# Two-arm barista robot station

## Who needs it
Coffee-bar operators with long hours and few trained staff. They want latte art made in front of the customer: one robot arm holds the cup, the other pours the milk, and a rinser in the counter washes the pitcher.

## Goals
- Two six-axis arms on one counter, beside an espresso machine.
- 300 stations a year.
- Parts cost under €15,000 a station, without the espresso machine.

## Targets
- Payload: 3 kg an arm at the tool face, tool included.
- Reach: at least 550 mm from the shoulder to the tool's axis.
- Speed: at least 130°/s at base, shoulder and elbow, 200°/s at the wrist.
- Rinse: at least 4 litres a minute at 2.5 bar, with the pitcher upside down.
- Counter top: within 1,250 × 1,250 mm.
- Mass: at most 15 kg an arm, and 100 kg for the station without the espresso machine.

## Must fit
- Espresso machine: 436 wide, 600 deep, 582 high, 65 kg.
- Cup: 8 oz paper, base 56, rim 85, height 85 mm.
- Pitcher: 450 ml steel jug, 88 mm across, 96 high.
- Tool face: ISO 9409-1-50-4-M6.
- Cabinet below: 48 V DC, drinking water through a G1/4 valve, 32 mm waste hose.

## Environment and safety
- Milk and water splash daily; surfaces are wiped down.
- No cable in sight, and no way for spills into the cabinet.
- Stop to IEC 60204-1, category 1. The arms hold their pose when power fails.
- A joint can be opened with hand tools, without heat.

## Design

## What the arms must hold

The coffee outlet lies 523 mm in plan from either base axis. Links of 270 and 256 mm and a wrist offset of 98 mm reach 624 mm, so the elbow stays bent there.

The worst hold is a level, stretched arm with 3 kg at the end. I estimate these masses beyond the shoulder axis J2: tube 0.5 kg at 0.135 m, elbow joint 1.9 at 0.27, bend and forearm 0.7 at 0.40, two wrist joints 2.6 at 0.526, last joint and flange 1.6 at 0.624.

- J2: with the wrist turned outward, the tool face lies 526 + √(98² + 89²) = 658 mm out, so 9.81 × (3.23 + 3 × 0.658) = 51 N m.
- J3: the same sum from the elbow gives 24 N m.
- J4: the load can lie √(98² + 89²) = 132 mm off the axis. With the last joint, that is 5.4 N m.

J1 is vertical and lifts nothing.

## Choices that shape the arm

| Question | Taken | Weighed against it | Why that loses |
|---|---|---|---|
| Joint sizes | three: 98, 86 and 76 mm across | the largest everywhere | 6 × 2.5 kg + 2.2 kg of links = 17 kg; the limit is 15 |
| Shoulder gear | high-torque strain wave, size 20 | standard series, same size | 40 N m rated against 51 needed |
| Housing | gravity die casting with sand core | milled from billet | a 98 × 117 × 115 block weighs 3.6 kg, more than the finished joint |
| | | pressure die casting | the room widens behind the branch's mouth, so a steel core cannot draw out |
| Link couplings | radial wedge screws under a band | outside bolted flange | M5 heads bring the 98 mm joint to about 115 mm and collect milk |
| Counter | 12 mm acrylic solid surface | 20 mm granite | granite weighs 63 kg, about 40 kg more; the station passes 100 kg |

The cost aim also speaks for three sizes. Six would double the dies and moulds. One drive board serves all twelve joints, 3,600 a year.

## One joint, three sizes

Each housing is a T: the output leaves at the front and the neighbour sits in the side branch. From front to rear come gear, frameless motor, brake, encoders and drive board, round a hollow shaft.

With its flexspline held, the 100:1 gear turns 101:1. Motor power below is at rated torque and full speed, with an assumed efficiency of 0.7.

| Axis | Needs | Rated / peak | Speed | Motor | Brake at output |
|---|---|---|---|---|---|
| J2 (J1 alike) | 51 N m | 52 / 107 | 145°/s | 52 × 2.53 / 0.7 = 188 of 200 W | 1.2 × 101 = 121 N m |
| J3 | 24 | 31 / 70 | 180°/s | 139 of 150 W | 61 |
| J4 (J5, J6 alike) | 5.4 | 8 / 28 | 225°/s | 45 of 80 W | 30 |

The bearing plate is piloted in the gear and in the motor housing, each with a nominal 0.01 mm of play, so motor and gear share an axis. The rear motor bearing is bonded in its seat; the front one floats against a wave spring. The oval wave generator enters the flexspline only at its open end, so it goes in from the front and is clamped by a ring nut.

An absolute disc on the output and a second disc on the motor lie under the board. Shims in 0.1 mm steps take up the stack's length error.

## Couplings that nobody sees

A spigot 9 mm long stands in a mouth, clocked by a 5 mm pin. Cone-point M5 screws bear on seats 0.5 mm nearer the mouth's face, which wedges the faces shut. I estimate 770 N from each screw at 1.2 N m. With a core radius of 21 mm for the ring-shaped face, the large coupling then opens at 12 × 770 N × 21 mm = 194 N m, against a peak of 107. A rubber band covers the screws.

At turning seams, a foam ring squeezed from 1.5 to 1 mm presses a PTFE ring onto the housing.

## Wires that twist, and a stop that needs no firmware

The wires run through hollow shafts with clear bores of 14.4, 12.4 and 9.4 mm. They are held on both sides of each joint. At J2 and J4 to J6 a slack loop takes part of each turn.

Motors hang on two 48 V feeds, brakes and gate drivers on a separate safe rail, and logic on its own. On a stop, the drives ramp down within 0.3 s and hold while the brakes close. The relay opens feeds and safe rail after 0.5 s. The motors cannot feed the safe rail, so springs close all brakes even with dead firmware.

## Tools, rinser and deck

The cup fork is 74 mm inside with a 71 mm mouth. It slides round the lower cup, then lifts about 10 mm until the taper seats. The pitcher is screwed on through a welded saddle, and J6 rolls it upside down.

Five 1.2 mm jets give 5.65 mm² × 22.4 m/s × 0.65 = 82 cm³/s, or 4.9 l/min. The drain has a 28 mm bore.

The deck is 40 × 80 × 2 mm box section. Two rails stand under the espresso machine's sides, and two hold each 15 mm arm plate. Clear sealant fills the gap round each foot, level with the counter.

## Materials and processes

| Pieces | Material | Process |
|---|---|---|
| Housings, elbow bends | A356 | gravity die, sand core; round outsides leave a die split along their axes; 1.5 mm stock on machined faces |
| Feet | A356 | gravity die; hollow opens downward, so no sand core |
| Caps | PC-ABS | injection moulded, drafted, painted |
| Upper arm and forearm tubes | 6061-T6 | turned from thick-walled tube |
| Output flanges, motor shafts | 7075-T6 | turned |
| Motor housings, bearing plates, tool flanges, adapters, tool discs, sensor ring | 6061-T6 | turned |
| Cup fork, tongues | 6061-T6 | milled |
| Output tubes, shaft nuts | 304 | turned |
| Shield plates, cable bridges | galvanised DX51D | laser cut, bent |
| Outlet covers, socket straps | 5052-H32 | laser cut |
| Bands | EPDM | moulded |
| Glide rings; gaskets | PTFE; foam | turned; die cut |
| Rinser frame, pan, grate | 304 | laser cut; pan and grate folded |
| Nozzle, drain; pitcher tab | 304 | turned; milled |
| Counter | acrylic | routed |
| Rails, arm plates | S235 | sawn; plates also milled |
| Drive boards, tool boards | FR4 | reflow soldered |

Gears, motors, brakes, encoder discs, bearings, seals, sockets, valve, sensors and jug are bought.

## Building and opening it

1. Build the motor with its brake, slide it into the housing from the front, add the gear and screw all to the shoulder.
2. Fit wave generator, ring nut, seal, output flange with tube, encoder disc, shims and board.
3. Weld the deck, bond the counter, seal in the rinser.
4. Join each arm on the bench from the foot outward, threading the wires at each step.
5. Bolt the arms down, pour the foot seals, fit the caps, set down the espresso machine.

For service, the neighbour on the joint's output is uncoupled, and the cap, board and output disc come off. Flange and tube then draw out and bare the gear's screws. No bond has to be heated.

## Check against the brief

| Target | Verdict |
|---|---|
| 3 kg payload | to be tested; J2 needs 51 of 52 N m on estimated masses, with the load's centre at the tool face |
| Reach 550 mm | met, 624 mm |
| Speeds | met for each axis alone, 145 to 180°/s and 225°/s; with all axes at rated load at once, the 6 A feeds limit them |
| Rinse 4 l/min | 4.9 calculated; to be tested |
| Counter 1,250 × 1,250 | met, 1,112 × 1,120 mm |
| Mass | 13 kg an arm and 80 to 90 kg in all, estimated; to be weighed |
| Espresso machine, cup, jug | met: the machine's 436 × 600 mm stand behind the arms' feet, up to the counter's rear edge, and its 65 kg at mid-span stress the two rails to 8 N/mm²; the cup seats 59 mm up, where it is 74 mm wide; the saddle has the jug's 44 mm radius |
| ISO tool face | met in the nominal sizes: pilot 31.5, bolt circle 50, dowel 6; the fits and the 9 mm thread depth are to be checked |
| 48 V, G1/4, 32 mm hose | met for the arms, valve thread and drain; valve and cup sensor take 24 V and the code reader 5 V, so the cabinet needs converters, which aren't in the model yet |
| No cable in sight | met for the station's own wires, which run inside the arms or under the counter; the espresso machine's mains lead and hoses aren't in the model and need a covered way down |
| Splash, no way for spills | to be tested |
| Stop, hold without power | brakes exceed every holding load; stop times to be tested |
| Opens without heat | met by screws alone, provided their thread lock is no stronger than medium grade, and low grade on the M2 screws |
| €15,000 | not costed; three sizes, one board and castings serve it; all parts must be priced for 300 stations a year, gears and motors first |
| Latte art | the model has the pouring moves; their pattern is to be tried with milk |

Open, and to be settled before release:

- J2 has only 2% in hand at full stretch. If the weighed arm needs more than 52 N m, it must be lightened or J2's gear enlarged. A load whose centre lies well ahead of the tool face must be lighter than 3 kg there.
- Near the ends of travel, the wire loops at J4 and J5 bend to an estimated 4.9 to 5.6 mm radius, just under the usual 5.8. Wider loops or less travel must bring them to 5.8. They need a life test.
- Each tongue stands on two M4 screws in line, its weak direction in a sideways knock. The force that opens this joint must be worked out; if a knock can reach it, the root must be widened for a second row of screws.
- The rinser's floor is flat, so a film of water stays. It needs a fall to the drain.

Trade-offs I accept:
- There are no hard stops; the controller limits travel. I accept that only with the monitor named below.
- The fork fits one cup only.

Two needs are still missed, and I don't accept either:

- If the controller fails, an arm can swing into someone at the counter. Before release, a safety-rated monitor of every joint's position and speed, separate from the motion control, must be built in and proven to open feeds and safe rail at once, as a runaway arm would swing on through the stop's 0.5 s. The model doesn't have it: both encoders of a joint are read on the board that drives its motor. Still to be worked out are how the monitor reads each joint by a path of its own, where it sits, its limits, and how far an arm runs on before the brakes hold it.
- The output reader's pins are unconfirmed. They must be checked against its maker's data before boards are ordered.

design.py (build123d, millimetres) builds the pieces and their assembly, and ends with product, the parts list, where each made piece names the folder of its shop programs. Its other words: bodies: what moves as one, the first standing still; joins: how the copies of a body hold; joints: a tree, each at 0 in the pose drawn; couples: gears, screws, belts and cables; order: each copy with the way it comes from, and how far; show: about six seconds of the product at work; stands: false if it is held, hung or bolted down; mounted: what a wall, door or bench holds; yearly: how many are made in a year; spec: the ratings, loads, sizes and flows of such a product; drives: what moves each axis; tools: tool points with their payload; harnesses: wires and cables with their ends, holds and runs, cut to length; tolerances: datums, sizes and fits that matter, by piece. Part 1 of 3:

FILE: design.py
"""Two-arm barista robot: two six-axis arms on a counter, with cup fork, milk pitcher and pitcher rinser."""

from dataclasses import dataclass
from functools import cache
from math import cos, radians, sin, sqrt, tan

from build123d import *


# ---------------------------------------------------------------- sizes of the arm
SHOULDER_HEIGHT = 140  # mounting face to J2
UPPER_ARM = 270  # J2 to J3
FOREARM = 256  # J3 to J4
FLANGE_REACH = 89  # J5 to the tool face
UPPER_ARM_D, FOREARM_D, TUBE_WALL = 71, 63, 3
BEND_DROP, BEND_REACH, BEND_RADIUS = 57, 60, 45  # elbow bend: each mouth to the other's axis; centre line
BEND_NECK = 7.5  # of its core, behind each face; the bore runs out in the slope beyond
FOOT_D, FOOT_CIRCLE, FOOT_SEAT, FOOT_WALL = 138, 120, 8, 6  # bolt circle, seat and wall
FOOT_BOLTS, FOOT_DOWELS = (45, 135, 225, 315), 124
SCALLOP_R, SCALLOP_AT, FOOT_SPOT = 12, 64, 15
OUTLET_W, OUTLET_H, OUTLET_AT, OUTLET_SHEET = 36, 28, 67.5, 1.5  # pad for a side outlet, which is left undrilled
COVER_H, OUTLET_SCREWS = 15, [(-13, 22), (13, 22)]
STRAP_Z, STRAP_SCREWS, STRAP_L, STRAP_W, STRAP_SHEET = 8, 50, 110, 32, 3  # carries the base socket
STRAP_ROOM = 1  # round the strap's ends, where the two ribs are cut back for it
SOCKET_NECK, SOCKET_BACK, EARTH_AT = 20, 12, 34

# Couplings: a spigot in a mouth, with a drive pin in a slot and radial wedge screws, all under the band.
# Each screw runs in the mouth's wall until its cone bears on the far flank of a conical seat in the spigot, and so wedges the faces together.
# Tightened crosswise, twice, to 1.2 N m, each draws with 770 N or more: the faces stay shut up to 200, 115 and 100 N m in the three sizes.
SEAM_GAP, GLIDE_T = 2, 1  # mouth to the neighbour's housing: a foam ring presses the PTFE glide ring onto that
BAND_W, BAND_T, BAND_PROUD, BAND_GRIP = 8.5, 0.7, 0.4, 0.4
SPIGOT_L, SPIGOT_WALL, MOUTH_DEPTH, MOUTH_WALL = 9, 6, 10, 7
COUPLING_SCREW, COUPLING_L = 5, 8  # ISO 4027
COUPLING_AT, COUPLING_DIP = 4.5, 2  # the screws behind the mouth's face; their tips under the spigot's skin
COUPLING_DRAW = 0.5  # the seats lie nearer the face than the screws, by more than both drill jigs stray
DRIVE_PIN, DRIVE_PIN_L, DRIVE_PIN_SEAT, DRIVE_PIN_AT, DRIVE_SLOT = 5, 10, 6.2, 4, (5.02, 7)  # slot: width, depth
SLIP, SPIGOT_PLAY, BOND = 0.04, 0.04, 0.04  # on the diameter: play of slip fits, spigots and bonded seats
CLOSE, JOURNAL_GRIP = 0.01, 0.006  # play of the pilots that centre motor and output on the gear, and of floating rings; grip of pressed rings
PIN_GRIP = 0.06  # of a grooved pin, on the diameter
LEAD = 0.5  # lead-in chamfers
STOCK = 1.5  # machining stock on castings

# Housings and caps.
WALL = 3
BLEND = 6
SLANT = 16  # of the cap's seam
RING = 8  # shoulder that takes the gear's screws
CAP_WALL, CAP_SEAT, PILLAR_D, SPOT_D = 2.2, 4.5, 7, 8
PILLAR_STEP = 15  # between the seats on the seam's high and low side
GASKET, GASKET_GAP = 1.5, 1  # closed-cell EPDM, squeezed by a third
MARK_D, MARK_DEPTH, MARK_AT = 2.5, 1, 10.5  # zero mark on the branch's crown, behind its face

# Inside the joints
GEAR_FACE = -3  # the gear's output face, ahead of the housing's front
PLATE, PLATE_PILOT, GEAR_PILOT, FLOOR = 3.5, 1.5, 2, 5
BEARING_W, WINDING, WAVE_SPRING, LIP = 4, 3, 1.5, 1
KEY, KEY_L, KEY_DEPTH = 3, 6, 1.8  # DIN 6885 A 3x3x6
SHAFT_NOSE, CAM_HUB, CAM_WALL, CAM_WEB, TUBE_SEAL = 7, 7, 3.5, 2, 3  # the wave generator's web lies on the shoulder of the shaft's nose
NUT_PITCH, NUT_WALL, NUT_SLOT_W, NUT_SLOT_DEPTH = 1, 0.9, 3, 1  # the ring nut that clamps it there, behind the tube's seal
NUT_FRONT, NUT_SEAT = GEAR_FACE + 0.5 + TUBE_SEAL, SHAFT_NOSE - CAM_WEB
SHAFT_END, THREAD_END = NUT_FRONT + NUT_SLOT_DEPTH, SHAFT_NOSE - 1.5 * NUT_PITCH  # the thread runs out under the web
HUB_SCREW, HUB_SCREW_L, HUB_DIP, HUB_DRAW = 3, 4, 1, 0.3  # ISO 4027: its seat lies nearer the rear bearing, so it wedges the brake hub against that
BRAKE_HUB_WALL = 3.6  # at the corners of the hub's square
INDEX_PIN, INDEX_PIN_L, INDEX_PIN_OUT, INDEX_HOLE = 3, 10, 2.5, 3.2  # lets a piece on one way only
BRAKE_PILOT, BRAKE_PLATE, BRAKE_DISC, BRAKE_GAP = 1.2, 1.5, 1.5, 0.1
LINER, LINER_PROUD, LINER_FLARE = 0.3, 2, 1.6  # wall of the cable liner; how far it stands above the board; the flange's countersink that it is flared into
SHIELD, STANDOFF, STANDOFF_FLATS, STANDOFF_STUD, EAR = 1, 8, 4.5, 6, 3.2
SHIM = 1  # under each standoff; chosen from 0.5 to 1.5 in steps of 0.1, by a depth gauge from the standoffs' tops to the output's disc
BOARD_D, BOARD_HOLE, BOARD_T, BOARD_CIRCLE = 64, 16, 1.6, 50
BOARD_SCREWS, BRAKE_SCREWS = (32, 148, 270), (60, 180, 300)
MOTOR_LEAD_AT, BRAKE_LEAD_AT, LEAD_HOLE = 115, 285, 10  # degrees from the branch; the hole passes the motor's plug
BOARD_NOTCHES = {0: 5.5, 60: 5, MOTOR_LEAD_AT: 3.5, 180: 5, 300: 5}  # angle: radius; for the bus, the motor's leads and the wrist cap's pillars
PLUG_R, POWER_PLUGS, SIGNAL_PLUGS, MOTOR_PLUG, BRAKE_PLUG = 24.2, (202, 338), (225, 316), 90, (6.5, -17)  # in pairs: toward the tube, toward the branch
# The output's disc has a master track of 32 pole pairs and a nonius track of 31; its reader lies over the middle between them.
# The motor's disc has one track at its rim, with the motor's own pole pairs, under three linear Hall sensors.
READ_GAP, HALL_GAP = 1.4, 2  # each disc to the board, which leaves 0.5 under the reader and 0.9 under the Hall sensors
OUTPUT_TRACK, OUTPUT_DISC, MOTOR_TRACK, MOTOR_DISC, POLE_PAIRS = 11.25, 14.5, 20.4, 21.9, 8  # radii
DISC_T, DISC_LIP, DISC_HUB, DISC_CLAMP, TUBE_FLAT = 1.3, 0.8, 3, 2, 0.2  # the lip lies on the tube's end; the set screw, behind the shaft's end, on its flat
DISC_FLOOR, DISC_BOLTS = 2.5, (90, 270)  # the motor's disc is screwed to the end of the brake hub
FLUTE_D, FLUTE_DEPTH = 6, 2.4  # the motor's leads lie in it while they pass the housing's neck
LUG_W, LUG_H, LUG_HEAD = 5, 6.5, (8, 1.5)  # tie lug on the shield plate; its head keeps the tie on
BRIDGE_H, BRIDGE_BAR, BRIDGE_FOOT, BRIDGE_BACK = 18.5, 6.5, 9.5, 6  # over the board: holds the bus where it leaves the hollow shaft
BRIDGE_AT, BRIDGE_HALF = (BOARD_SCREWS[2] + BOARD_SCREWS[1]) / 2, (BOARD_SCREWS[2] - BOARD_SCREWS[1]) / 2
BRIDGE_SPAN, BRIDGE_OUT = BOARD_CIRCLE * sin(radians(BRIDGE_HALF)), BOARD_CIRCLE / 2 * cos(radians(BRIDGE_HALF)) + BRIDGE_BACK

CLEAR = {2: 2.2, 3: 3.4, 4: 4.5, 6: 6.6, 8: 9}
PITCH = {2: 0.4, 3: 0.5, 4: 0.7, 5: 0.8, 6: 1, 8: 1.25}
HEAD = {2: 3.8, 3: 5.5, 4: 7, 6: 10, 8: 13}  # ISO 4762
TIP = {3: 0.75, 5: 1.25}  # ISO 4027: the flat of the 90 degree point
SINK_M4 = 8.96  # ISO 10642


def evenly(count, first=0.0):
    return [first + 360 * k / count for k in range(count)]


@dataclass(frozen=True)
class Size:
    """One size of joint. z runs along its axis from the housing's front to the cap, +x along the side branch."""

    name: str
    d: float  # housing
    centre: float  # z of the branch's axis
    branch: float  # axis to the branch's face
    top: float  # z of the cap's top
    cap: float  # height of the cap at the axis
    cap_screws: tuple
    pillar: int  # from the cap's top to its upper seats
    screws: int  # of a coupling
    gear: int  # catalogue size of the hat-type strain wave unit
    gear_d: float
    gear_l: float
    spline_l: float
    gear_screw: int
    gear_holes: tuple  # in its flexspline, in its circular spline
    stator_d: float  # frameless motor
    stator_bore: float
    stack: float
    shaft_d: float
    nose_d: float  # under seal and wave generator; the front bearing passes over it
    tube_d: float
    brake_l: float
    brake_screw: int

    r = property(lambda j: j.d / 2)
    mouth_r = property(lambda j: j.r - MOUTH_WALL)
    spigot_r = property(lambda j: j.mouth_r - SPIGOT_PLAY / 2)
    seat_r = property(lambda j: j.r - BAND_T)  # under the band
    collar_r = property(lambda j: j.r - 3)
    seam = property(lambda j: j.top - j.cap)
    pillar_at = property(lambda j: j.r - 6.5)
    gear_circle = property(lambda j: j.gear_d - 6)
    spline_d = property(lambda j: j.gear_d - 20)
    output_circle = property(lambda j: j.spline_d - (8 if j.gear == 20 else 6))
    flex_r = property(lambda j: round(j.gear * 1.27, 1))  # the size is the pitch circle in tenths of an inch
    race_r = property(lambda j: j.spline_d / 2 + 1)
    front_o_ring = property(lambda j: round(2 * j.flex_r + 1.8))
    rear_o_ring = property(lambda j: j.spline_d + 4)
    nose_r = property(lambda j: (j.nose_d - CLOSE) / 2)
    nut_thread = property(lambda j: j.tube_d + 5)  # M22x1, M20x1, M17x1
    hub_r = property(lambda j: j.shaft_d / 2 + BRAKE_HUB_WALL)
    journal_r = property(lambda j: (j.shaft_d + JOURNAL_GRIP) / 2)
    bearing_r = property(lambda j: j.shaft_d / 2 + 3.5)
    brake_pilot_r = property(lambda j: j.bearing_r + 1.5)
    tube_seat_r = property(lambda j: (j.tube_d + 6 + 2 * CLOSE) / 2)
    case_r = property(lambda j: j.stator_d / 2 + 3)  # motor housing
    shield_r = property(lambda j: j.case_r - 1)
    brake_circle = property(lambda j: j.stator_d - 7)
    z_race = property(lambda j: GEAR_FACE + j.spline_l)
    z_plate = property(lambda j: GEAR_FACE + j.gear_l)
    z_seal = property(lambda j: j.z_front - WAVE_SPRING - LIP - BEARING_W)
    z_front = property(lambda j: j.z_case + PLATE_PILOT - BEARING_W)  # front bearing
    z_case = property(lambda j: j.z_plate + PLATE)
    z_shoulder = property(lambda j: j.z_race + j.gear_screw - 7)
    z_stack = property(lambda j: j.z_case + PLATE_PILOT + 1 + WINDING)
    z_lead = property(lambda j: j.z_stack + j.stack + WINDING / 2)
    z_floor = property(lambda j: j.z_stack + j.stack + WINDING + 1)
    z_brake = property(lambda j: j.z_floor + FLOOR)
    z_shield = property(lambda j: j.z_brake + j.brake_l)
    z_tail = property(lambda j: j.z_shield + 4)  # end of the motor shaft
    z_hub = property(lambda j: j.z_tail - DISC_FLOOR)  # end of the brake hub
    z_board = property(lambda j: j.z_shield + SHIELD + SHIM + STANDOFF)
    z_disc = property(lambda j: j.z_board - READ_GAP)
    z_tube = property(lambda j: j.z_disc - DISC_LIP)  # end of the output tube
    keys = property(lambda j: ((j.nose_d / 2, SHAFT_NOSE + CAM_HUB - KEY_L / 2), (j.shaft_d / 2, j.z_brake + 5)))  # radius, z
    bolts = property(lambda j: evenly(j.gear_holes[0]))
    index = property(lambda j: [180 + 180 / j.gear_holes[0]])
    output_bolts = property(lambda j: evenly(j.gear_holes[1], 90 / j.screws))  # some catalogues space these unevenly

    @property
    def coupling(self):
        """Angles of the radial screws; one pair stands closer, so that a coupling fits one way only."""
        even = evenly(self.screws, 180 / self.screws)
        return [even[0] - 3, *even[1:-1], even[-1] + 3]

    @property
    def pillars(self):
        """Angle of each cap screw, and z of its seat in the housing."""
        return [(a, self.top - self.pillar - PILLAR_STEP * (cos(radians(a)) < 0)) for a in self.cap_screws]


LARGE = Size("Shoulder", d=98, centre=58, branch=68, top=126, cap=24.5, cap_screws=(45, 135, 225, 315), pillar=19, screws=12,
             gear=20, gear_d=90, gear_l=29, spline_l=8.5, gear_screw=35, gear_holes=(12, 16),
             stator_d=70, stator_bore=44, stack=20, shaft_d=30, nose_d=28, tube_d=17, brake_l=19.5, brake_screw=25)
MEDIUM = Size("Elbow", d=86, centre=50, branch=60, top=115, cap=24.5, cap_screws=(45, 135, 225, 315), pillar=19, screws=8,
              gear=17, gear_d=80, gear_l=26.5, spline_l=7.5, gear_screw=35, gear_holes=(12, 16),
              stator_d=60, stator_bore=38, stack=15, shaft_d=25, nose_d=24, tube_d=15, brake_l=19, brake_screw=25)
SMALL = Size("Wrist", d=76, centre=41, branch=55, top=99, cap=26, cap_screws=(60, 180, 300), pillar=24, screws=8,
             gear=14, gear_d=70, gear_l=23.5, spline_l=7, gear_screw=30, gear_holes=(8, 8),
             stator_d=50, stator_bore=32, stack=9, shaft_d=20, nose_d=19, tube_d=12, brake_l=11, brake_screw=16)
SIZES = (LARGE, MEDIUM, SMALL)
AXES = (LARGE, LARGE, MEDIUM, SMALL, SMALL, SMALL)
FOOT_H = SHOULDER_HEIGHT - LARGE.centre - SEAM_GAP
UPPER_TUBE = UPPER_ARM - LARGE.branch - MEDIUM.branch
FOREARM_TUBE = FOREARM - BEND_REACH - SMALL.branch

# Tool face to ISO 9409-1-50-4-M6. In the tools z runs out from this face, +x is up.
FACE_D, FACE_L, FACE_CIRCLE, FACE_PILOT, DOWEL = 63, 7, 50, 31.5, 6  # inside the adapter
DOWEL_SLIP, DOWEL_SEAT = 6.05, 6  # reamed hole of the piece that slides onto the pin; depth of the pin's own
FACE_BOLTS, FACE_THREAD = (45, 135, 225, 315), 9  # depth of their threads
FLANGE_L = FLANGE_REACH - SMALL.centre - SEAM_GAP
FLANGE_FLOOR = 13
PORT_Z, PORT_FACE = -22, 37  # M8 tool socket, toward +y
TOOL_BOARD_D, TOOL_BOARD_CIRCLE, TOOL_BOARD_SCREWS, TOOL_BOARD_LIFT = 50, 41, (20, 200), 3
TOOL_PLUG, TOOL_BUS_PLUG, TOOL_TIE, TIE_HOLE, TIE_HOLES = (12, -11), (10, 12), (-7, 12), 3, 6  # on the tool board
ADAPTER_L, DISC_D, DISC_L, DISC_CIRCLE = 13, 70, 5, 58
ADAPTER_MARK = 9.5  # z of the dimple that marks the tool's up
DISC_SCREWS = (70, 110, 256, 284)  # the far pair stands closer, so that a tool fits one way only
TONGUE_ROOT = ADAPTER_L + DISC_L
TONGUE_T, TONGUE_SCREWS = 10, (-5.5, -22)  # screws from behind the disc
FORK_TOP, FORK_H, FORK_SHANK, FORK_START, FORK_SLOT = -11, 21, 20, 38, 89
FORK_AT, FORK_BORE, FORK_MOUTH, FORK_WALL, FORK_TIPS, FORK_ROUND = 132, 74, 71, 3, 15, 6
FORK_SCREWS = (46, 65)
PITCHER_AT, PITCHER_D, PITCHER_MOUTH, PITCHER_H, PITCHER_BASE = 102, 88, 78, 96, -51
PITCHER_DISH = (21, 1)  # radius and depth of the step in its bottom
TAB_L, TAB_W, TAB_T, TAB_AT, TAB_SCREWS = 44, 20, 3, -20, (-15, 15)  # behind the pitcher
TAB_PIN = (18, 6)  # off the centre line, so that the pitcher fits one way up

# ---------------------------------------------------------------- sizes of the station
RAIL_W, RAIL_H, RAIL_WALL = 40, 80, 2  # top deck of the cabinet's frame
COUNTER_W, COUNTER_FRONT, COUNTER_REAR = 1112, -400, 720
COUNTER_T, COUNTER_EDGE = 12, 1
TOP = RAIL_H + COUNTER_T
BASE_X, BASE_Y, FOOT_OPENING = 429, -94, 145
ARM_PLATE_W, ARM_PLATE_L, ARM_PLATE_T, ARM_PLATE_HOLE = 160, 150, 15, 44
DECK_W = 2 * (BASE_X + RAIL_W) + ARM_PLATE_W
DECK_L = COUNTER_REAR - COUNTER_FRONT - 24
RINSER_Y, RINSER_W, RINSER_L, RINSER_CORNER, RINSER_SHEET = 25, 348, 198, 14, 1.5
PAN_W, PAN_L, PAN_DEPTH, PAN_SEAM = 268, 162, 55, 0.2  # inside
GRATE_W, GRATE_L, GRATE_HOLE, GRATE_RIBS, SLOT_W, SLOT_PITCH, SLOTS = 262, 161, 146, (89, 107), 4.5, 8.8, 17
GRATE_RIB_W, GRATE_SKIRT = 3, 15  # the long edges are bent down as beams
NOZZLE_D, NOZZLE_H, DRAIN_X, DRAIN_D = 16, 45, 90, 32
NOZZLE_BORE, NOZZLE_STUB, NOZZLE_SEAT, RELIEF = 6.8, 14, 3, 2.5
JET_D, JET_SLANT, JETS = 1.2, 30, (45, 135, 225, 315)  # with the middle jet, 5 l a minute at 2.5 bar
PIPE_D, PIPE_PITCH = 13.157, 1.337  # G1/4 to ISO 228
VALVE_D, VALVE_L, VALVE_INLET, COIL_L = 24, 30, (26, -21), 46
RING_AT, RING_D, RING_BORE, RING_SLEEVE = (0, -260), 53, 40, 45
INSERT_DEPTH = 32
SCANNER_AT, SCANNER_W, SCANNER_L, SCANNER_RIM = (133, -260), 67, 75, 5
MACHINE_Y, MACHINE_W, MACHINE_L, MACHINE_H, CHEEK = 120, 436, 600, 582, 17
TRAY_Z, HEAD_Z, SHELF_Z, COLUMN_Y = 104, 340, 508, 135
SCREEN = ((55, 371), (96, 496))  # y, z of its lower and upper edge
DISPLAY, POWER_KEY, HOPPER_LOCK = (170, 120), (175, 44), (-55, 333)  # size of the display; places on the glass and on the top
SPOUT_Y, WAND_X, CUP_AT = 85, 143, (-22, 140)

# J1 is the shoulder's heading; the other axes are 0 with the arm upright and the tool along the shoulder's axis.
POSE = {"left": (23, 18, 123, 39, 25, 0), "right": (93.5, -23.5, -125.5, -31, -73, 160)}
BASE = {"left": (-BASE_X, BASE_Y, RAIL_H), "right": (BASE_X, BASE_Y, RAIL_H)}


# ---------------------------------------------------------------- sketches and features that many pieces use
UP = (Align.CENTER, Align.CENTER, Align.MIN)
DOWN = (Align.CENTER, Align.CENTER, Align.MAX)


def polar(r, angle, z=0.0):
    return Vector(r * cos(radians(angle)), r * sin(radians(angle)), z)


def outline(points, plane=Plane.XZ):
    """A closed sketch. A third number is the radius of the arc that ends at that point, + clockwise."""
    with BuildSketch(plane, mode=Mode.PRIVATE) as sketch:
        with BuildLine():
            for a, b in zip(points, [*points[1:], points[0]]):
                RadiusArc(a[:2], b[:2], b[2]) if len(b) == 3 else Line(a[:2], b)
        make_face()
    return sketch.sketch


def turned(points, mode=Mode.ADD):
    """Revolves a half section of (r, z) about z."""
    revolve(outline(points), Axis.Z, mode=mode)


def ring(r0, r1, z0, z1):
    return [(r0, z0), (r1, z0), (r1, z1), (r0, z1)]


def disc(plane, r):
    with BuildSketch(plane, mode=Mode.PRIVATE) as sketch:
        Circle(r)
    return sketch.sketch


def on_circle(d, angles, z, way=1):
    """Places on a bolt circle; each looks out of the work along way * z."""
    return [Pos(polar(d / 2, a, z)) * Rot(0 if way > 0 else 180, 0, 0) for a in angles]


def round_about(r, angles, z):
    """Places on a cylinder, looking outward."""
    return [Rot(0, 0, a) * Pos(r, 0, z) * Rot(0, 90, 0) for a in angles]


def holes(places, d, depth, above=0.0):
    with Locations(*[p * Pos(0, 0, above) for p in places]):
        Cylinder(d / 2, depth + above, align=DOWN, mode=Mode.SUBTRACT)


def tapped(places, d, depth):
    """Blind threads, drilled two pitches deeper."""
    holes(places, d, depth)
    holes(places, d - PITCH[d], depth + 2 * PITCH[d])


def cone_seat(d, dip, draw):
    """For a cone-point screw that dips so far into it and stands draw off its axis: pilot hole, its depth, and the 90 degree countersink."""
    return round(TIP[d] + 2 * draw - 0.15, 1), dip + 0.5, TIP[d] + 2 * (dip + draw)


COUPLING_SEAT, HUB_SEAT = cone_seat(COUPLING_SCREW, COUPLING_DIP, COUPLING_DRAW), cone_seat(HUB_SCREW, HUB_DIP, HUB_DRAW)


def seated(places, pilot, depth, sink):
    tool = revolved([(0, -depth), (pilot / 2, -depth), (pilot / 2, (pilot - sink) / 2), (sink / 2 + 0.3, 0.3), (0, 0.3)])
    add([place * tool for place in places], mode=Mode.SUBTRACT)


def coupling_places(j):
    """The threads of the radial screws, for a mouth whose face is z = 0 and that opens toward +z."""
    return round_about(j.seat_r, j.coupling, -COUPLING_AT)


@cache
def mouth_cut(j):
    """What is machined away at a mouth: face, band seat, bore, lead-in, radial threads and the drive pin's slot."""
    with BuildPart(mode=Mode.PRIVATE) as cut:
        turned([(0, -MOUTH_DEPTH), (j.mouth_r, -MOUTH_DEPTH), (j.mouth_r, -LEAD), (j.mouth_r + LEAD, 0), (j.seat_r, 0),
                (j.seat_r, -BAND_W), (j.r + 3, -BAND_W), (j.r + 3, 5), (0, 5)])
        with Locations(*[p * Pos(0, 0, 0.3) for p in coupling_places(j)]):
            Cylinder(COUPLING_SCREW / 2, MOUTH_WALL, align=DOWN)
        with Locations((MOUTH_WALL / 2 - j.r, 0, 0)):
            Box(MOUTH_WALL + 4, *DRIVE_SLOT, align=DOWN)
    return cut.part


def spigot_places(j):
    """The conical seats of a spigot, in the frame of the mouth that takes it."""
    return round_about(j.spigot_r, j.coupling, COUPLING_DRAW - COUPLING_AT)


def drive_pin_place(j):
    return round_about(j.spigot_r, [180], -DRIVE_PIN_AT)[0]


def branch_mouth(j):
    return Pos(j.branch, 0, j.centre) * Rot(0, 90, 0)


def seam_plane(j, lift=0.0):
    """The slanted plane between housing and cap, lowest on the side away from the branch."""
    return Plane((0, 0, j.seam + lift), x_dir=(cos(radians(SLANT)), 0, sin(radians(SLANT))), z_dir=(-sin(radians(SLANT)), 0, cos(radians(SLANT))))


def seam_oval(j, r, lift):
    with BuildSketch(seam_plane(j, lift), mode=Mode.PRIVATE) as sketch:
        Ellipse(r / cos(radians(SLANT)), r)
    return sketch.sketch


# ---------------------------------------------------------------- the arm's skin
@cache
def housing_body(j):
    """The outside of a joint housing as cast: a barrel and a side branch, blended."""
    with BuildPart(mode=Mode.PRIVATE) as body:
        with Locations((0, 0, -15)):
            Cylinder(j.r, j.top + 20, align=UP, rotation=(0, 0, 180))
        with Locations(branch_mouth(j) * Pos(0, 0, STOCK)):
            Cone(j.r - 0.8, j.r + 0.1, j.branch + STOCK, align=DOWN)
        fillet(body.edges().filter_by(GeomType.BSPLINE), BLEND)
        split(bisect_by=Plane.XY.offset(-STOCK), keep=Keep.TOP)
        split(bisect_by=seam_plane(j, STOCK), keep=Keep.BOTTOM)
    return body.part


@cache
def housing_core(j, prints=0.5):
    """The room in a housing as cast; it runs past the three openings by prints."""
    gear, neck, room, mouth = j.gear_d / 2 - STOCK, j.case_r + 0.5 - STOCK, j.r - WALL, j.mouth_r - STOCK
    with BuildPart(mode=Mode.PRIVATE) as core:
        end = STOCK + prints
        side = [(0, -j.branch), (room - 0.8, -j.branch), (room - 0.3, -MOUTH_DEPTH - 4), (mouth, 2 - MOUTH_DEPTH), (mouth, end), (0, end)]
        revolve(outline(side, Plane(branch_mouth(j) * Plane.XZ.location)), Axis((0, 0, j.centre), (1, 0, 0)))
        Cylinder(j.gear_d / 2 + WALL, j.z_shoulder + RING - 0.5, align=UP, rotation=(0, 0, 180), mode=Mode.SUBTRACT)
        turned([(0, -end), (gear, -end), (gear, j.z_shoulder - STOCK), (neck, j.z_shoulder - STOCK), (neck, j.z_shoulder + RING),
                (room - 1.2, j.z_shoulder + RING), (room, j.z_shoulder + RING + 1.2), (room, j.top + prints), (0, j.top + prints)])
        for angle, seat in j.pillars:  # bosses for the cap's screws
            with BuildSketch(Plane.XY.offset(seat - 10)):
                with Locations(polar(j.pillar_at + 5, angle)):
                    SlotCenterToCenter(10, PILLAR_D, rotation=angle)
            extrude(amount=j.top - seat + 11 + prints, mode=Mode.SUBTRACT)
    return core.part


def mark_place(j):
    return [Pos(j.branch - MARK_AT, 0, j.centre + j.r)]


def make_housing(j):
    seat, neck = j.gear_d / 2, j.case_r + 0.5
    with BuildPart() as housing:
        add(housing_body(j))
        add(housing_core(j), mode=Mode.SUBTRACT)
        split(bisect_by=Plane.XY, keep=Keep.TOP)
        split(bisect_by=seam_plane(j), keep=Keep.BOTTOM)
        turned([(0, 0), (seat + LEAD, 0), (seat, LEAD), (seat, j.z_shoulder), (neck, j.z_shoulder),
                (neck, j.z_shoulder + RING + 1), (0, j.z_shoulder + RING + 1)], Mode.SUBTRACT)
        holes(on_circle(j.gear_circle, j.bolts, j.z_shoulder, -1), 3, RING + 0.5)
        holes(on_circle(j.gear_circle, j.index, j.z_shoulder, -1), INDEX_HOLE, RING + 0.5)
        holes(mark_place(j), MARK_D, MARK_DEPTH, above=1)
        add(branch_mouth(j) * mouth_cut(j), mode=Mode.SUBTRACT)
        seats = [Pos(polar(j.pillar_at, angle, z)) for angle, z in j.pillars]
        holes(seats, SPOT_D, 0, above=10)
        tapped(seats, 3, 6.5)
    return housing.part


CAP_LIFT = GASKET_GAP / cos(radians(SLANT))


@cache
def cap_body(j):
    """The outside of a cap: a bead along the seam, a drafted wall, a rounded and stepped rim and a flat top."""
    low, wall = j.seam - 20, j.r - 1.2
    with BuildPart(mode=Mode.PRIVATE) as body:
        turned([(0, low), (wall + (j.top - 5 - low) * tan(radians(1)), low), (wall, j.top - 5), (wall - 3.5, j.top - 1.4, -3.7),
                (wall - 6.5, j.top), (0, j.top)])
        loft([seam_oval(j, j.r + out, CAP_LIFT + up) for out, up in ((0.7, -1), (0.6, 2.4), (0.1, 3.8), (-1.6, 5.6))], ruled=True)
        split(bisect_by=seam_plane(j, CAP_LIFT), keep=Keep.TOP)
    return body.part


@cache
def cap_wells(j):
    """The counterbores for a cap's screw heads."""
    with BuildPart(mode=Mode.PRIVATE) as wells:
        with Locations(*[polar(j.pillar_at, a, j.top - CAP_SEAT) for a in j.cap_screws]):
            Cone(3.05, 3.2, CAP_SEAT + 1, align=UP)
    return wells.part


@cache
def cap_pillars(j):
    """Pillars that carry a cap's screws down to the housing and limit the gasket's squeeze."""
    with BuildPart(mode=Mode.PRIVATE) as pillars:
        for angle, seat in j.pillars:
            at, well = polar(j.pillar_at, angle), j.top - CAP_SEAT
            taper = (well - seat) * tan(radians(0.55))
            section = [(0, seat), (3.2, seat), (3.2 + taper, well - 2), (4.6, well - 2), (4.7, j.top - 1), (0, j.top - 1)]
            revolve(outline(section, Plane(at, x_dir=-at.normalized(), z_dir=polar(1, angle + 90))), Axis(at, (0, 0, 1)))
            with BuildSketch(Plane.XY.offset(well - 1), mode=Mode.PRIVATE) as web:
                with Locations(polar(j.r - 3.6, angle)):
                    Rectangle(3.4, 5.4, rotation=angle)
            add(split(extrude(web.sketch, seat - well, taper=0.6, mode=Mode.PRIVATE), seam_plane(j, CAP_LIFT), Keep.TOP, mode=Mode.PRIVATE))
            with Locations(at + Vector(0, 0, seat)):
                Cone(1.7 + taper, 1.7, well - seat, align=UP, mode=Mode.SUBTRACT)
        turned([(0, 0), (j.r - 2, 0), (j.r - 2, j.top - 5), (j.r - 4.5, j.top - 2.6), (j.r - 7.5, j.top - 1.5), (0, j.top - 1.5)], Mode.INTERSECT)
    return pillars.part


@cache
def cap_room(j):
    low, wall = j.seam - 20, j.r - 1.2 - CAP_WALL + 0.2
    with BuildPart(mode=Mode.PRIVATE) as room:
        turned([(0, low), (wall + (j.top - 5 - low) * tan(radians(0.7)), low), (wall, j.top - 5), (wall - 1.8, j.top - 3.4),
                (wall - 4.7, j.top - CAP_WALL), (0, j.top - CAP_WALL)])
    return room.part


def make_cap(j):
    with BuildPart() as cap:
        add(cap_body(j))
        add(cap_room(j), mode=Mode.SUBTRACT)
        add(cap_pillars(j))
        add(cap_wells(j), mode=Mode.SUBTRACT)
    return cap.part


def band_section(j):
    return ring(j.seat_r - BAND_GRIP, j.r + BAND_PROUD, -BAND_W, 0)


def revolved(points):
    """A piece that is one revolved section."""
    with BuildPart() as piece:
        turned(points)
    return piece.part


def make_band(j):
    return revolved(band_section(j))


def link_end(j, d):
    """One end of a link tube from its tip inward, with the coupling's face at z = 0: outside, inside."""
    rise, bore = j.r - d / 2, d / 2 - TUBE_WALL
    radius = rise + 6
    run = sqrt(radius**2 - 6**2)
    outside = [(j.spigot_r - LEAD, -SPIGOT_L), (j.spigot_r, LEAD - SPIGOT_L), (j.spigot_r, 0), (j.r, 0), (j.r, 2), (d / 2, 2 + run)]
    neck = j.mouth_r - SPIGOT_WALL
    inside = [(neck + LEAD, -SPIGOT_L), (neck, LEAD - SPIGOT_L), (neck, 0), (bore, 3 * abs(neck - bore))]
    return outside, radius, inside


def link_mouths(length):
    """Frames of the two mouths that a link tube stands in."""
    return Location(), Pos(0, 0, length) * Rot(180, 0, 0)


def link_tube(lower, upper, d, length):
    (out0, r0, in0), (out1, r1, in1) = link_end(lower, d), link_end(upper, d)
    far = lambda points: [(r, length - z) for r, z in points]
    top = far(out1)[::-1]
    with BuildPart() as tube:
        turned([*out0[:-1], (*out0[-1], r0), top[0], (*top[1], r1), *top[2:], *far(in1), *in0[::-1]])
        for j, mouth in zip((lower, upper), link_mouths(length)):
            seated([mouth * p for p in spigot_places(j)], *COUPLING_SEAT)
            holes([mouth * drive_pin_place(j)], DRIVE_PIN, 8)
    return tube.part


def make_upper_arm_tube():
    return link_tube(LARGE, MEDIUM, UPPER_ARM_D, UPPER_TUBE)


def make_forearm_tube():
    return link_tube(SMALL, SMALL, FOREARM_D, FOREARM_TUBE)


BEND_MOUTH = Pos(BEND_REACH, 0, -BEND_DROP) * Rot(0, 90, 0) * Rot(0, 0, 180)


def bend_plane(angle):
    """Square to the bend's centre line, so many degrees along it."""
    return Plane(Pos(BEND_RADIUS, 0, BEND_RADIUS - BEND_DROP) * Rot(0, -angle, 0) * Pos(-BEND_RADIUS, 0, 0) * Rot(0, 0, 60))


@cache
def bend_body(wall=0.0, prints=0.0):
    """The elbow bend as cast, which narrows from the elbow's size to the wrist's; with wall, the room in it."""
    radius = lambda t: MEDIUM.r + (SMALL.r - MEDIUM.r) * t * t * (3 - 2 * t) - wall
    with BuildPart(mode=Mode.PRIVATE) as body:
        loft([disc(bend_plane(angle), radius(angle / 90)) for angle in range(0, 91, 10)])
        for j, mouth, leg in ((MEDIUM, Location(), BEND_DROP - BEND_RADIUS), (SMALL, BEND_MOUTH, BEND_REACH - BEND_RADIUS)):
            r, end = j.mouth_r - STOCK if wall else j.r, STOCK + prints
            neck = [(r, -BEND_NECK)] if wall else []
            revolve(outline([(0, -leg), (j.r - wall, -leg), *neck, (r, end), (0, end)], Plane(mouth * Rot(0, 0, 60) * Plane.XZ.location)), mouth.z_axis)
    return body.part


def make_elbow_bend():
    with BuildPart() as bend:
        add(bend_body())
        add(bend_body(WALL + 0.5, 0.5), mode=Mode.SUBTRACT)
        add(mouth_cut(MEDIUM), mode=Mode.SUBTRACT)
        add(BEND_MOUTH * mouth_cut(SMALL), mode=Mode.SUBTRACT)
    return bend.part


@cache
def foot_body():
    """The outside of the foot as cast: a cone with four scallops and the pad of the side outlet."""
    with BuildPart(mode=Mode.PRIVATE) as body:
        turned([(0, -STOCK), (FOOT_D / 2 + 0.6, -STOCK), (FOOT_D / 2, 11), (LARGE.r + 0.3, FOOT_H - BAND_W - 3), (LARGE.r - 0.1, FOOT_H + STOCK), (0, FOOT_H + STOCK)])
        with BuildSketch(Plane.XY.offset(-STOCK)):
            with Locations((0, 9 - OUTLET_AT)):
                Rectangle(OUTLET_W + 3, 23)
        extrude(amount=OUTLET_H + STOCK + 1, taper=2)
        with Locations((0, 0, FOOT_SEAT + 1)), PolarLocations(SCALLOP_AT, len(FOOT_BOLTS), FOOT_BOLTS[0]):
            Cone(SCALLOP_R, SCALLOP_R + 2, FOOT_H - FOOT_SEAT - 10, align=UP, mode=Mode.SUBTRACT)
    return body.part


@cache
def foot_room():
    """The hollow of the foot as cast, with bosses behind the scallops and ribs for dowels and socket strap."""
    with BuildPart(mode=Mode.PRIVATE) as room:
        turned([(0, -STOCK), (FOOT_D / 2 - FOOT_WALL, -STOCK), (FOOT_D / 2 - FOOT_WALL - 0.6, 10), (LARGE.r - FOOT_WALL, FOOT_H - 14),
                (LARGE.mouth_r - STOCK, FOOT_H - MOUTH_DEPTH - 1), (LARGE.mouth_r - STOCK - 0.5, FOOT_H + STOCK), (0, FOOT_H + STOCK)])
        with Locations((0, 0, -STOCK - 1)), PolarLocations(SCALLOP_AT, len(FOOT_BOLTS), FOOT_BOLTS[0]):
            Cone(SCALLOP_R + 4.5, SCALLOP_R + 7.5, FOOT_H, align=UP, mode=Mode.SUBTRACT)
        with BuildSketch(Plane.XY.offset(FOOT_H - 14)):
            with PolarLocations(STRAP_SCREWS + 12, 2):
                SlotOverall(36, 14)
        extrude(amount=13 - FOOT_H - STOCK, taper=1.2, mode=Mode.SUBTRACT)
    return room.part


def outlet_places(out=0.0):
    return [Pos(x, -OUTLET_AT - out, z) * Rot(90, 0, 0) for x, z in OUTLET_SCREWS]


def make_foot():
    with BuildPart() as foot:
        add(foot_body())
        add(foot_room(), mode=Mode.SUBTRACT)
        split(bisect_by=Plane.XY, keep=Keep.TOP)
        split(bisect_by=Plane.XZ.offset(OUTLET_AT), keep=Keep.BOTTOM)
        add(Pos(0, 0, FOOT_H) * mouth_cut(LARGE), mode=Mode.SUBTRACT)
        holes(on_circle(FOOT_CIRCLE, FOOT_BOLTS, FOOT_SEAT), FOOT_SPOT, 0, above=2)
        holes(on_circle(FOOT_CIRCLE, FOOT_BOLTS, FOOT_SEAT), CLEAR[8], FOOT_SEAT)
        holes(on_circle(FOOT_DOWELS, (0, 180), 0, -1), DOWEL_SLIP, 9)
        with BuildSketch():
            SlotOverall(STRAP_L + 2 * STRAP_ROOM, STRAP_W + 2 * STRAP_ROOM)
        extrude(amount=STRAP_Z, mode=Mode.SUBTRACT)
        tapped(on_circle(2 * STRAP_SCREWS, (0, 180), STRAP_Z, -1), 3, 8.5)
        tapped(outlet_places(), 3, 5.5)
    return foot.part


def make_foot_seal():
    """Struck off level with the counter, through the scallops and round the bolts' heads, so that spills find no hollow and no way down."""
    seats = on_circle(FOOT_CIRCLE, FOOT_BOLTS, FOOT_SEAT)
    with BuildPart() as seal:
        Cylinder(FOOT_OPENING / 2, COUNTER_T, align=UP)
        add(split(foot_body(), Plane.XZ.offset(OUTLET_AT), Keep.BOTTOM, mode=Mode.PRIVATE), mode=Mode.SUBTRACT)
        with Locations(*seats):
            Cylinder(FOOT_SPOT / 2, 2, align=UP)
        holes(seats, HEAD[8], 0, above=8)
    return seal.part


def make_outlet_cover():
    with BuildPart() as cover:
        with BuildSketch():
            with Locations((0, OUTLET_H - COVER_H / 2)):
                RectangleRounded(OUTLET_W, COVER_H, 2)
            with Locations(*OUTLET_SCREWS):
                Circle(CLEAR[3] / 2, mode=Mode.SUBTRACT)
        extrude(amount=OUTLET_SHEET)
    return cover.part


def strap_sketch():
    with BuildSketch(mode=Mode.PRIVATE) as sketch:
        SlotOverall(STRAP_L, STRAP_W)
        Circle(SOCKET_NECK / 2 + 0.1, mode=Mode.SUBTRACT)  # for an M23 socket with an M20 neck
        with PolarLocations(STRAP_SCREWS, 2):
            Circle(CLEAR[3] / 2, mode=Mode.SUBTRACT)
    return sketch.sketch


EARTH = Pos(EARTH_AT, 0, STRAP_SHEET)


def make_socket_strap():
    with BuildPart() as strap:
        extrude(strap_sketch(), STRAP_SHEET)
        holes([EARTH], 4, STRAP_SHEET)
    return strap.part


def make_gasket(j):
    with BuildPart() as gasket:
        with BuildSketch():
            Ellipse((j.r + 0.3) / cos(radians(SLANT)), j.r + 0.3)
            Ellipse((j.r - 2.9) / cos(radians(SLANT)), j.r - 2.9, mode=Mode.SUBTRACT)
        extrude(amount=GASKET)
    return gasket.part


def glide_ring_section(j):
    return ring(j.collar_r + 0.1, j.r + 0.2, -GLIDE_T, 0)


def make_glide_ring(j):
    return revolved(glide_ring_section(j))


def make_seam_gasket(j):
    return revolved(ring(j.collar_r, j.r + 0.2, 0, GASKET))


# ---------------------------------------------------------------- made pieces inside a joint
# A turned piece is given as two lists of (r, z) from front to rear: its outside and its bore.
FLANGE_FRONT = -SEAM_GAP - SPIGOT_L
OUTPUT_MOUTH = Pos(0, 0, -SEAM_GAP)  # of the neighbour that the output flange stands in


def closed(outside, bore):
    return [*outside, *bore[::-1]]


def output_flange_profile(j):
    tube, spline, front = j.tube_d / 2, j.spline_d / 2, FLANGE_FRONT
    outside = [(j.spigot_r - LEAD, front), (j.spigot_r, front + LEAD), (j.spigot_r, -SEAM_GAP), (j.collar_r, -SEAM_GAP), (j.collar_r, -0.5)]
    bore = [(tube - 1 + LINER_FLARE, front), (tube - 1, front + LINER_FLARE), (tube - 1, front + 2), (tube, front + 2), (tube, GEAR_FACE - LEAD),
            (tube + LEAD, GEAR_FACE), (spline, GEAR_FACE), (spline, -0.5 - LEAD), (spline + LEAD, -0.5)]
    return outside, bore


def output_screw_places(j):
    return on_circle(j.output_circle, j.output_bolts, FLANGE_FRONT + 3, -1)


def make_output_flange(j):
    with BuildPart() as flange:
        turned(closed(*output_flange_profile(j)))
        holes(output_screw_places(j), 6, 0, above=3)
        holes(output_screw_places(j), CLEAR[3], 6)
        seated([OUTPUT_MOUTH * p for p in spigot_places(j)], *COUPLING_SEAT)
        holes([OUTPUT_MOUTH * drive_pin_place(j)], DRIVE_PIN, DRIVE_PIN_SEAT)
    return flange.part


def output_tube_profile(j):
    """Its front is bonded in the flange; it slides through the wave generator's seal and the tail bearing, so flange and tube draw out together."""
    seat, tail, middle, bore = (j.tube_d - 2 * CLOSE) / 2, (j.tube_d - CLOSE) / 2, j.tube_d / 2 + 0.5, j.tube_d / 2 - 1
    front, second, rear = FLANGE_FRONT + 2, j.z_tail - BEARING_W - 0.5, j.z_tube
    outside = [(seat - 0.3, front), (seat, front + 0.3), (seat, GEAR_FACE + 0.2), (middle, GEAR_FACE + 0.2), (middle, second - 1.5), (tail, second), (tail, rear - 0.3), (tail - 0.3, rear)]
    return outside, [(bore + 0.3, front), (bore, front + 0.3), (bore, rear - 0.1), (bore + 0.1, rear)]


def tube_flat(j):
    """The flat under the set screw of the output's disc: its x, and the z at which it begins."""
    return TUBE_FLAT - j.tube_d / 2, j.z_tail + DISC_CLAMP - 1.5


def make_output_tube(j):
    x, z = tube_flat(j)
    with BuildPart() as tube:
        turned(closed(*output_tube_profile(j)))
        with Locations((x, 0, z)):
            Box(1, j.tube_d, j.z_tube - z, align=(Align.MAX, Align.CENTER, Align.MIN), mode=Mode.SUBTRACT)
    return tube.part


def motor_shaft_profile(j):
    r, journal, stack_end, shoulder = j.shaft_d / 2, j.journal_r, j.z_stack + j.stack, j.z_front + BEARING_W
    stub, nose, rotor, tail = j.nut_thread / 2, j.nose_r, r + 1 - BOND / 2, r - CLOSE
    outside = [(stub - 0.6, SHAFT_END), (stub, SHAFT_END + 0.6), (stub, SHAFT_NOSE),
               (nose - 0.3, SHAFT_NOSE), (nose, SHAFT_NOSE + LEAD), (nose, j.z_front - 1.5), (journal, j.z_front), (journal, shoulder),
               (rotor, shoulder), (rotor, stack_end), (r + 2.5, stack_end), (r + 2.5, stack_end + 2), (r + 1, stack_end + 2),
               (r + 1, j.z_floor), (journal, j.z_floor), (journal, j.z_floor + BEARING_W - 0.3), (tail, j.z_floor + BEARING_W), (tail, j.z_tail - 0.3), (tail - 0.3, j.z_tail)]
    way, seat, z = j.tube_d / 2 + 1, j.tube_seat_r, j.z_tail - BEARING_W
    return outside, [(way, SHAFT_END), (way, z - 0.6), (seat - 0.8, z - 0.6), (seat - 0.8, z), (seat, z), (seat, j.z_tail - 0.3), (seat + 0.3, j.z_tail)]


def hub_screw_places(j, out, draw=0.0):
    return round_about(j.shaft_d / 2 - CLOSE + out, [180], j.keys[1][1] + draw)


def shaft_seats(j):
    return hub_screw_places(j, 0, -HUB_DRAW)


def make_motor_shaft(j):
    with BuildPart() as shaft:
        turned(closed(*motor_shaft_profile(j)))
        with BuildSketch(*[Plane.YZ.offset(r - KEY_DEPTH).shift_origin((r - KEY_DEPTH, 0, z)) for r, z in j.keys]):
            SlotOverall(KEY_L, KEY, rotation=90)
        extrude(amount=KEY, mode=Mode.SUBTRACT)
        seated(shaft_seats(j), *HUB_SEAT)
    return shaft.part


def shaft_nut_profile(j):
    bore, rim = j.nut_thread / 2, j.nut_thread / 2 + NUT_WALL
    return [(rim, NUT_FRONT), (rim, NUT_SEAT - 0.2), (rim - 0.2, NUT_SEAT)], [(bore, NUT_FRONT), (bore, NUT_SEAT)]


def make_shaft_nut(j):
    """A tube spanner in its two slots tightens it to 2 N m, with thread lock, while a peg spanner holds the screws of the motor's encoder disc."""
    with BuildPart() as nut:
        turned(closed(*shaft_nut_profile(j)))
        with Locations((0, 0, NUT_FRONT)):
            Box(j.shaft_d, NUT_SLOT_W, NUT_SLOT_DEPTH, align=UP, mode=Mode.SUBTRACT)
    return nut.part


def bearing_plate_profile(j):
    """One pilot enters the gear and one the motor housing. The front bearing floats in it, against a wave spring."""
    seal, seat, rim, gear, case = j.bearing_r, j.bearing_r + CLOSE / 2, j.gear_d / 2 - 0.2, j.race_r - CLOSE / 2, (j.stator_d - CLOSE) / 2
    front, step, lip, rear = j.z_seal, j.z_plate - GEAR_PILOT, j.z_seal + BEARING_W, j.z_case + PLATE_PILOT
    outside = [(seal + 2, front), (seal + 2, step), (gear - 0.3, step), (gear, step + 0.3), (gear, j.z_plate), (rim, j.z_plate), (rim, j.z_case),
               (case, j.z_case), (case, rear - 0.3), (case - 0.3, rear)]
    bore = [(seal + LEAD, front), (seal, front + LEAD), (seal, lip), (seal - 1.5, lip), (seal - 1.5, lip + LIP), (seat, lip + LIP), (seat, rear - 0.3), (seat + 0.3, rear)]
    return outside, bore


def make_bearing_plate(j):
    with BuildPart() as plate:
        turned(closed(*bearing_plate_profile(j)))
        holes(on_circle(j.gear_circle, j.bolts, j.z_case), CLEAR[3], PLATE)
        holes(on_circle(j.gear_circle, j.index, j.z_case), INDEX_HOLE, PLATE)
    return plate.part


def motor_housing_profile(j):
    """Its rim is clear of the housing's bore. The rear bearing is bonded against its shoulder; the pilot behind it centres the brake."""
    rim, stator, seat, stack_end = j.gear_d / 2 - 0.2, j.stator_d / 2, j.bearing_r + CLOSE, j.z_stack + j.stack
    pilot, rear = j.brake_pilot_r - SLIP / 2, j.z_brake + BRAKE_PILOT
    outside = [(rim, j.z_case), (rim, j.z_shoulder - LEAD), (rim - LEAD, j.z_shoulder), (j.case_r, j.z_shoulder), (j.case_r, j.z_brake - 1), (j.case_r - 1, j.z_brake),
               (pilot, j.z_brake), (pilot, rear - 0.3), (pilot - 0.3, rear)]
    bore = [(stator + 0.3, j.z_case), (stator, j.z_case + 0.3), (stator, stack_end), (stator - 0.8, stack_end), (stator - 0.8, j.z_floor), (seat + 0.3, j.z_floor),
            (seat, j.z_floor + 0.3), (seat, j.z_floor + BEARING_W), (j.bearing_r - 1, j.z_floor + BEARING_W), (j.bearing_r - 1, rear)]
    return outside, bore


def lead_hole_place(j):
    return round_about(j.case_r, [MOTOR_LEAD_AT], j.z_floor - LEAD_HOLE / 2 - 0.2)


def flute_place(j):
    return [Pos(polar(j.case_r - FLUTE_DEPTH + FLUTE_D / 2, MOTOR_LEAD_AT, j.z_brake))]


def make_motor_housing(j):
    with BuildPart() as housing:
        turned(closed(*motor_housing_profile(j)))
        holes(on_circle(j.gear_circle, j.bolts, j.z_case, -1), CLEAR[3], j.z_shoulder - j.z_case)
        holes(on_circle(j.gear_circle, j.index, j.z_case, -1), INDEX_PIN, j.z_shoulder - j.z_case)
        holes(on_circle(j.brake_circle, BRAKE_SCREWS, j.z_brake), 3, FLOOR)
        holes(lead_hole_place(j), LEAD_HOLE, 5)
        holes(flute_place(j), FLUTE_D, j.z_brake - j.z_lead)
    return housing.part


def eared(r):
    """A circle with an ear wherever a standoff lies at its edge."""
    with BuildSketch(mode=Mode.PRIVATE) as sketch:
        Circle(r)
        with Locations(*on_circle(BOARD_CIRCLE, BOARD_SCREWS, 0)):
            Circle(EAR)
    return sketch.sketch


def shield_sketch(j):
    """The flat part of the shield plate, which keeps the brake's field from the encoders."""
    with BuildSketch(mode=Mode.PRIVATE) as sketch:
        add(eared(j.shield_r))
        split(bisect_by=Plane.YZ.offset(j.shield_r - 3), keep=Keep.BOTTOM)
        Circle(j.hub_r + 0.5, mode=Mode.SUBTRACT)
        with Locations(*on_circle(j.brake_circle, BRAKE_SCREWS, 0), *on_circle(BOARD_CIRCLE, BOARD_SCREWS, 0)):
            Circle(CLEAR[3] / 2, mode=Mode.SUBTRACT)
    return sketch.sketch


def bent_up(x, t, height, start):
    """Section of a flange that rises from a sheet on z = 0, with its outer face at x and an inner radius of t."""
    return [(start, 0), (x - 2 * t, 0), (x, 2 * t, -2 * t), (x, height), (x - t, height), (x - t, 2 * t), (x - 2 * t, t, t), (start, t)]

def tie_lug(x, height):
    extrude(outline(bent_up(x, SHIELD, height, x - 4.5)), LUG_W / 2, both=True)
    extrude(outline(ring(x - SHIELD, x, height - LUG_HEAD[1], height)), LUG_HEAD[0] / 2, both=True)


def make_shield_plate(j):
    with BuildPart() as shield:
        extrude(shield_sketch(j), SHIELD)
        tie_lug(j.shield_r + 0.5, LUG_H)
    return shield.part


def bridge_sketch():
    """The upright of the cable bridge, lying flat: x is its height."""
    with BuildSketch(mode=Mode.PRIVATE) as sketch:
        Rectangle(BRIDGE_H - 6 * SHIELD, BRIDGE_SPAN + BRIDGE_BAR)
        with Locations((-BRIDGE_BAR, 0)):
            RectangleRounded(BRIDGE_H, BRIDGE_SPAN - BRIDGE_BAR, 2, mode=Mode.SUBTRACT)
    return sketch.sketch


def make_cable_bridge():
    with BuildPart() as bridge:
        extrude(bridge_sketch(), SHIELD)
        tie_lug(BRIDGE_H / 2, BRIDGE_FOOT)
        for y in (-BRIDGE_SPAN / 2, BRIDGE_SPAN / 2):
            foot = bent_up(BRIDGE_H / 2, SHIELD, BRIDGE_FOOT, BRIDGE_H / 2 - 4)
            extrude(outline(foot, Plane.XZ.rotated((0, 0, 180)).offset(y)), BRIDGE_BAR / 2, both=True)
            holes([Pos(-BRIDGE_H / 2, y, BRIDGE_BACK) * Rot(0, -90, 0)], CLEAR[3], SHIELD)
    return bridge.part


def make_drive_board():
    with BuildPart() as board:
        Cylinder(BOARD_D / 2, BOARD_T, align=UP)
        Hole(BOARD_HOLE / 2)
        holes(on_circle(BOARD_CIRCLE, BOARD_SCREWS, BOARD_T), 3.2, BOARD_T)
        for angle, r in BOARD_NOTCHES.items():
            holes(on_circle(BOARD_D, [angle], BOARD_T), 2 * r, BOARD_T)
    return board.part


def make_tool_board():
    with BuildPart() as board:
        Cylinder(TOOL_BOARD_D / 2, BOARD_T, align=UP)
        holes(on_circle(TOOL_BOARD_CIRCLE, TOOL_BOARD_SCREWS, BOARD_T), 3.2, BOARD_T)
        holes([Pos(*TOOL_TIE) * p for p in on_circle(TIE_HOLES, (90, 270), BOARD_T)], TIE_HOLE, BOARD_T)
    return board.part


# ---------------------------------------------------------------- bought pieces inside a joint
def race_track(j, r):
    """The vee on which the crossed rollers run, from front to rear."""
    z = (j.z_race + j.z_plate - 3) / 2
    return [(r, z - 3), (r + 3, z), (r, z + 3)]


def o_ring_groove(bore, z):
    turned(ring(bore / 2 - 0.2, bore / 2 + 1.2, z - 0.8, z + 0.8), Mode.SUBTRACT)


def keyway(r, z, length):
    with Locations((r, 0, z)):
        Box(2 * (KEY - KEY_DEPTH + 0.2), KEY + SLIP, length, align=UP, mode=Mode.SUBTRACT)


def make_roller_outer_ring(j):
    rim, r = (j.gear_d - SLIP) / 2, j.race_r + 0.03
    with BuildPart() as outer:
        turned([(r, j.z_race), *race_track(j, r), (r, j.z_plate - 3), (rim, j.z_plate - 3), (rim, j.z_race)])
        holes(on_circle(j.gear_circle, j.bolts, j.z_plate), CLEAR[3], j.gear_l)
    return outer.part


def make_roller_inner_ring(j):
    with BuildPart() as inner:
        turned([(j.race_r, j.z_race), *race_track(j, j.race_r), (j.race_r, j.z_plate - 3.5), (j.flex_r + 1, j.z_plate - 3.5), (j.flex_r + 1, j.z_race)])
        holes(on_circle(j.output_circle, j.output_bolts, j.z_race, -1), 3, 10)
    return inner.part


def make_circular_spline(j):
    with BuildPart() as spline:
        turned(ring(j.flex_r + 0.15, (j.spline_d - CLOSE) / 2, GEAR_FACE, j.z_race))
        holes(on_circle(j.output_circle, j.output_bolts, j.z_race), CLEAR[3], j.spline_l)
        o_ring_groove(j.front_o_ring, GEAR_FACE)
    return spline.part


def make_flexspline(j):
    rim, r, z = (j.gear_d - SLIP) / 2, j.flex_r, j.z_plate
    with BuildPart() as hat:
        turned([(r - 0.5, GEAR_FACE + 0.5), (r, GEAR_FACE + 0.5), (r, z - 3), (rim, z - 3), (rim, z), (j.race_r, z), (j.race_r, z - 2.5), (r - 0.5, z - 2.5)])
        holes(on_circle(j.gear_circle, j.bolts, z), CLEAR[3], 3)
        o_ring_groove(j.rear_o_ring, z)
    return hat.part


def make_wave_generator(j):
    """Being oval, it enters the flexspline at its open end only. It is keyed on the shaft's nose, and a ring nut clamps it on the shoulder.
    The seal in its front keeps the grease out of the hollow shaft."""
    cam, seat, way, hub, front, rear = j.flex_r - 0.55, j.tube_d / 2 + 3.5, j.nut_thread / 2 + 0.2, j.nose_d / 2, GEAR_FACE + 0.5, SHAFT_NOSE + CAM_HUB
    with BuildPart() as generator:
        turned([(seat + 0.3, front), (cam, front), (cam, j.z_race - LEAD), (cam - LEAD, j.z_race), (hub + CAM_WALL, j.z_race), (hub + CAM_WALL, rear), (hub + 0.3, rear),
                (hub, rear - 0.3), (hub, SHAFT_NOSE), (way, SHAFT_NOSE), (way, NUT_SEAT), (seat, NUT_SEAT), (seat, front + 0.3)])
        keyway(hub, SHAFT_NOSE, CAM_HUB)
    return generator.part


def make_stator(j):
    r0, r1, z0, z1 = j.stator_bore / 2, (j.stator_d - BOND) / 2, j.z_stack, j.z_stack + j.stack
    with BuildPart() as stator:
        turned(ring(r0, r1, z0, z1))
        turned(ring(r0 + 1, j.stator_d / 2 - 1.5, z0 - WINDING, z1 + WINDING))
    return stator.part


def make_rotor(j):
    return revolved(ring(j.shaft_d / 2 + 1, j.stator_bore / 2 - 0.5, j.z_stack, j.z_stack + j.stack))


def standoff_seats(j):
    return on_circle(BOARD_CIRCLE, BOARD_SCREWS, j.z_shield)


def make_brake(j):
    plate = j.z_brake + BRAKE_PLATE
    with BuildPart() as brake:
        extrude(Pos(0, 0, j.z_brake) * eared(j.stator_d / 2), j.brake_l)
        Hole(j.hub_r + 0.5)
        turned(ring(0, j.brake_pilot_r, j.z_brake, plate), Mode.SUBTRACT)
        turned(ring(0, j.brake_circle / 2 - 2.5, plate, plate + BRAKE_DISC + 2 * BRAKE_GAP), Mode.SUBTRACT)
        holes(on_circle(j.brake_circle, BRAKE_SCREWS, j.z_shield), CLEAR[3], j.brake_l)
        holes(standoff_seats(j), 3, STANDOFF_STUD + 0.5)
    return brake.part


def hub_square(j, z, play=0.0):
    with BuildSketch(Plane.XY.offset(z), mode=Mode.PRIVATE) as sketch:
        Circle(j.hub_r + play)
        Rectangle(j.shaft_d + 3 + play, j.shaft_d + 3 + play, rotation=45, mode=Mode.INTERSECT)
    return sketch.sketch


def disc_bolt_places(j, z):
    return on_circle(j.shaft_d + BRAKE_HUB_WALL, DISC_BOLTS, z)


def make_brake_hub(j):
    """Keyed, and held against the rear bearing by a set screw, which bears on the shaft's full wall."""
    r, front, square = j.shaft_d / 2, j.z_floor + BEARING_W, j.z_brake + BRAKE_PLATE
    with BuildPart() as hub:
        extrude(hub_square(j, square), j.z_hub - square)
        turned(ring(0, r + 2, front, square))
        turned(ring(0, r, front, j.z_hub), Mode.SUBTRACT)
        keyway(r, front, j.z_hub - front)
        holes(hub_screw_places(j, BRAKE_HUB_WALL), HUB_SCREW, BRAKE_HUB_WALL + 1, above=1)
        holes(disc_bolt_places(j, j.z_hub), 2, 5)
    return hub.part


def make_brake_disc(j):
    """It floats on the hub's flats."""
    z = j.z_brake + BRAKE_PLATE + BRAKE_GAP
    with BuildPart() as lining:
        extrude(disc(Plane.XY.offset(z), j.brake_circle / 2 - 3), BRAKE_DISC)
        extrude(hub_square(j, z, 0.1), BRAKE_DISC, mode=Mode.SUBTRACT)
    return lining.part


def set_screw_place(j):
    """In the hub of the output's disc. A key reaches it over the low side of the cap's seam, through a hole in the motor's disc."""
    return round_about(j.tube_d / 2 - TUBE_FLAT + DISC_HUB, [180], j.z_tail + DISC_CLAMP)[0]


def make_motor_encoder_ring(j):
    """A cup: the shaft's tail centres it, and its floor lies on the brake hub."""
    inner, top = max(OUTPUT_DISC + 0.5, j.hub_r + 0.3), j.z_board - HALL_GAP
    with BuildPart() as carrier:
        turned([(j.shaft_d / 2, j.z_hub), (inner + 2, j.z_hub), (inner + 2, top - DISC_T), (MOTOR_DISC, top - DISC_T), (MOTOR_DISC, top), (inner, top),
                (inner, j.z_tail), (j.shaft_d / 2, j.z_tail)])
        holes(disc_bolt_places(j, j.z_tail), CLEAR[2], DISC_FLOOR)
        holes(round_about(inner + 2, [180], j.z_tail + DISC_CLAMP), 1.3, 3, above=1)
    return carrier.part
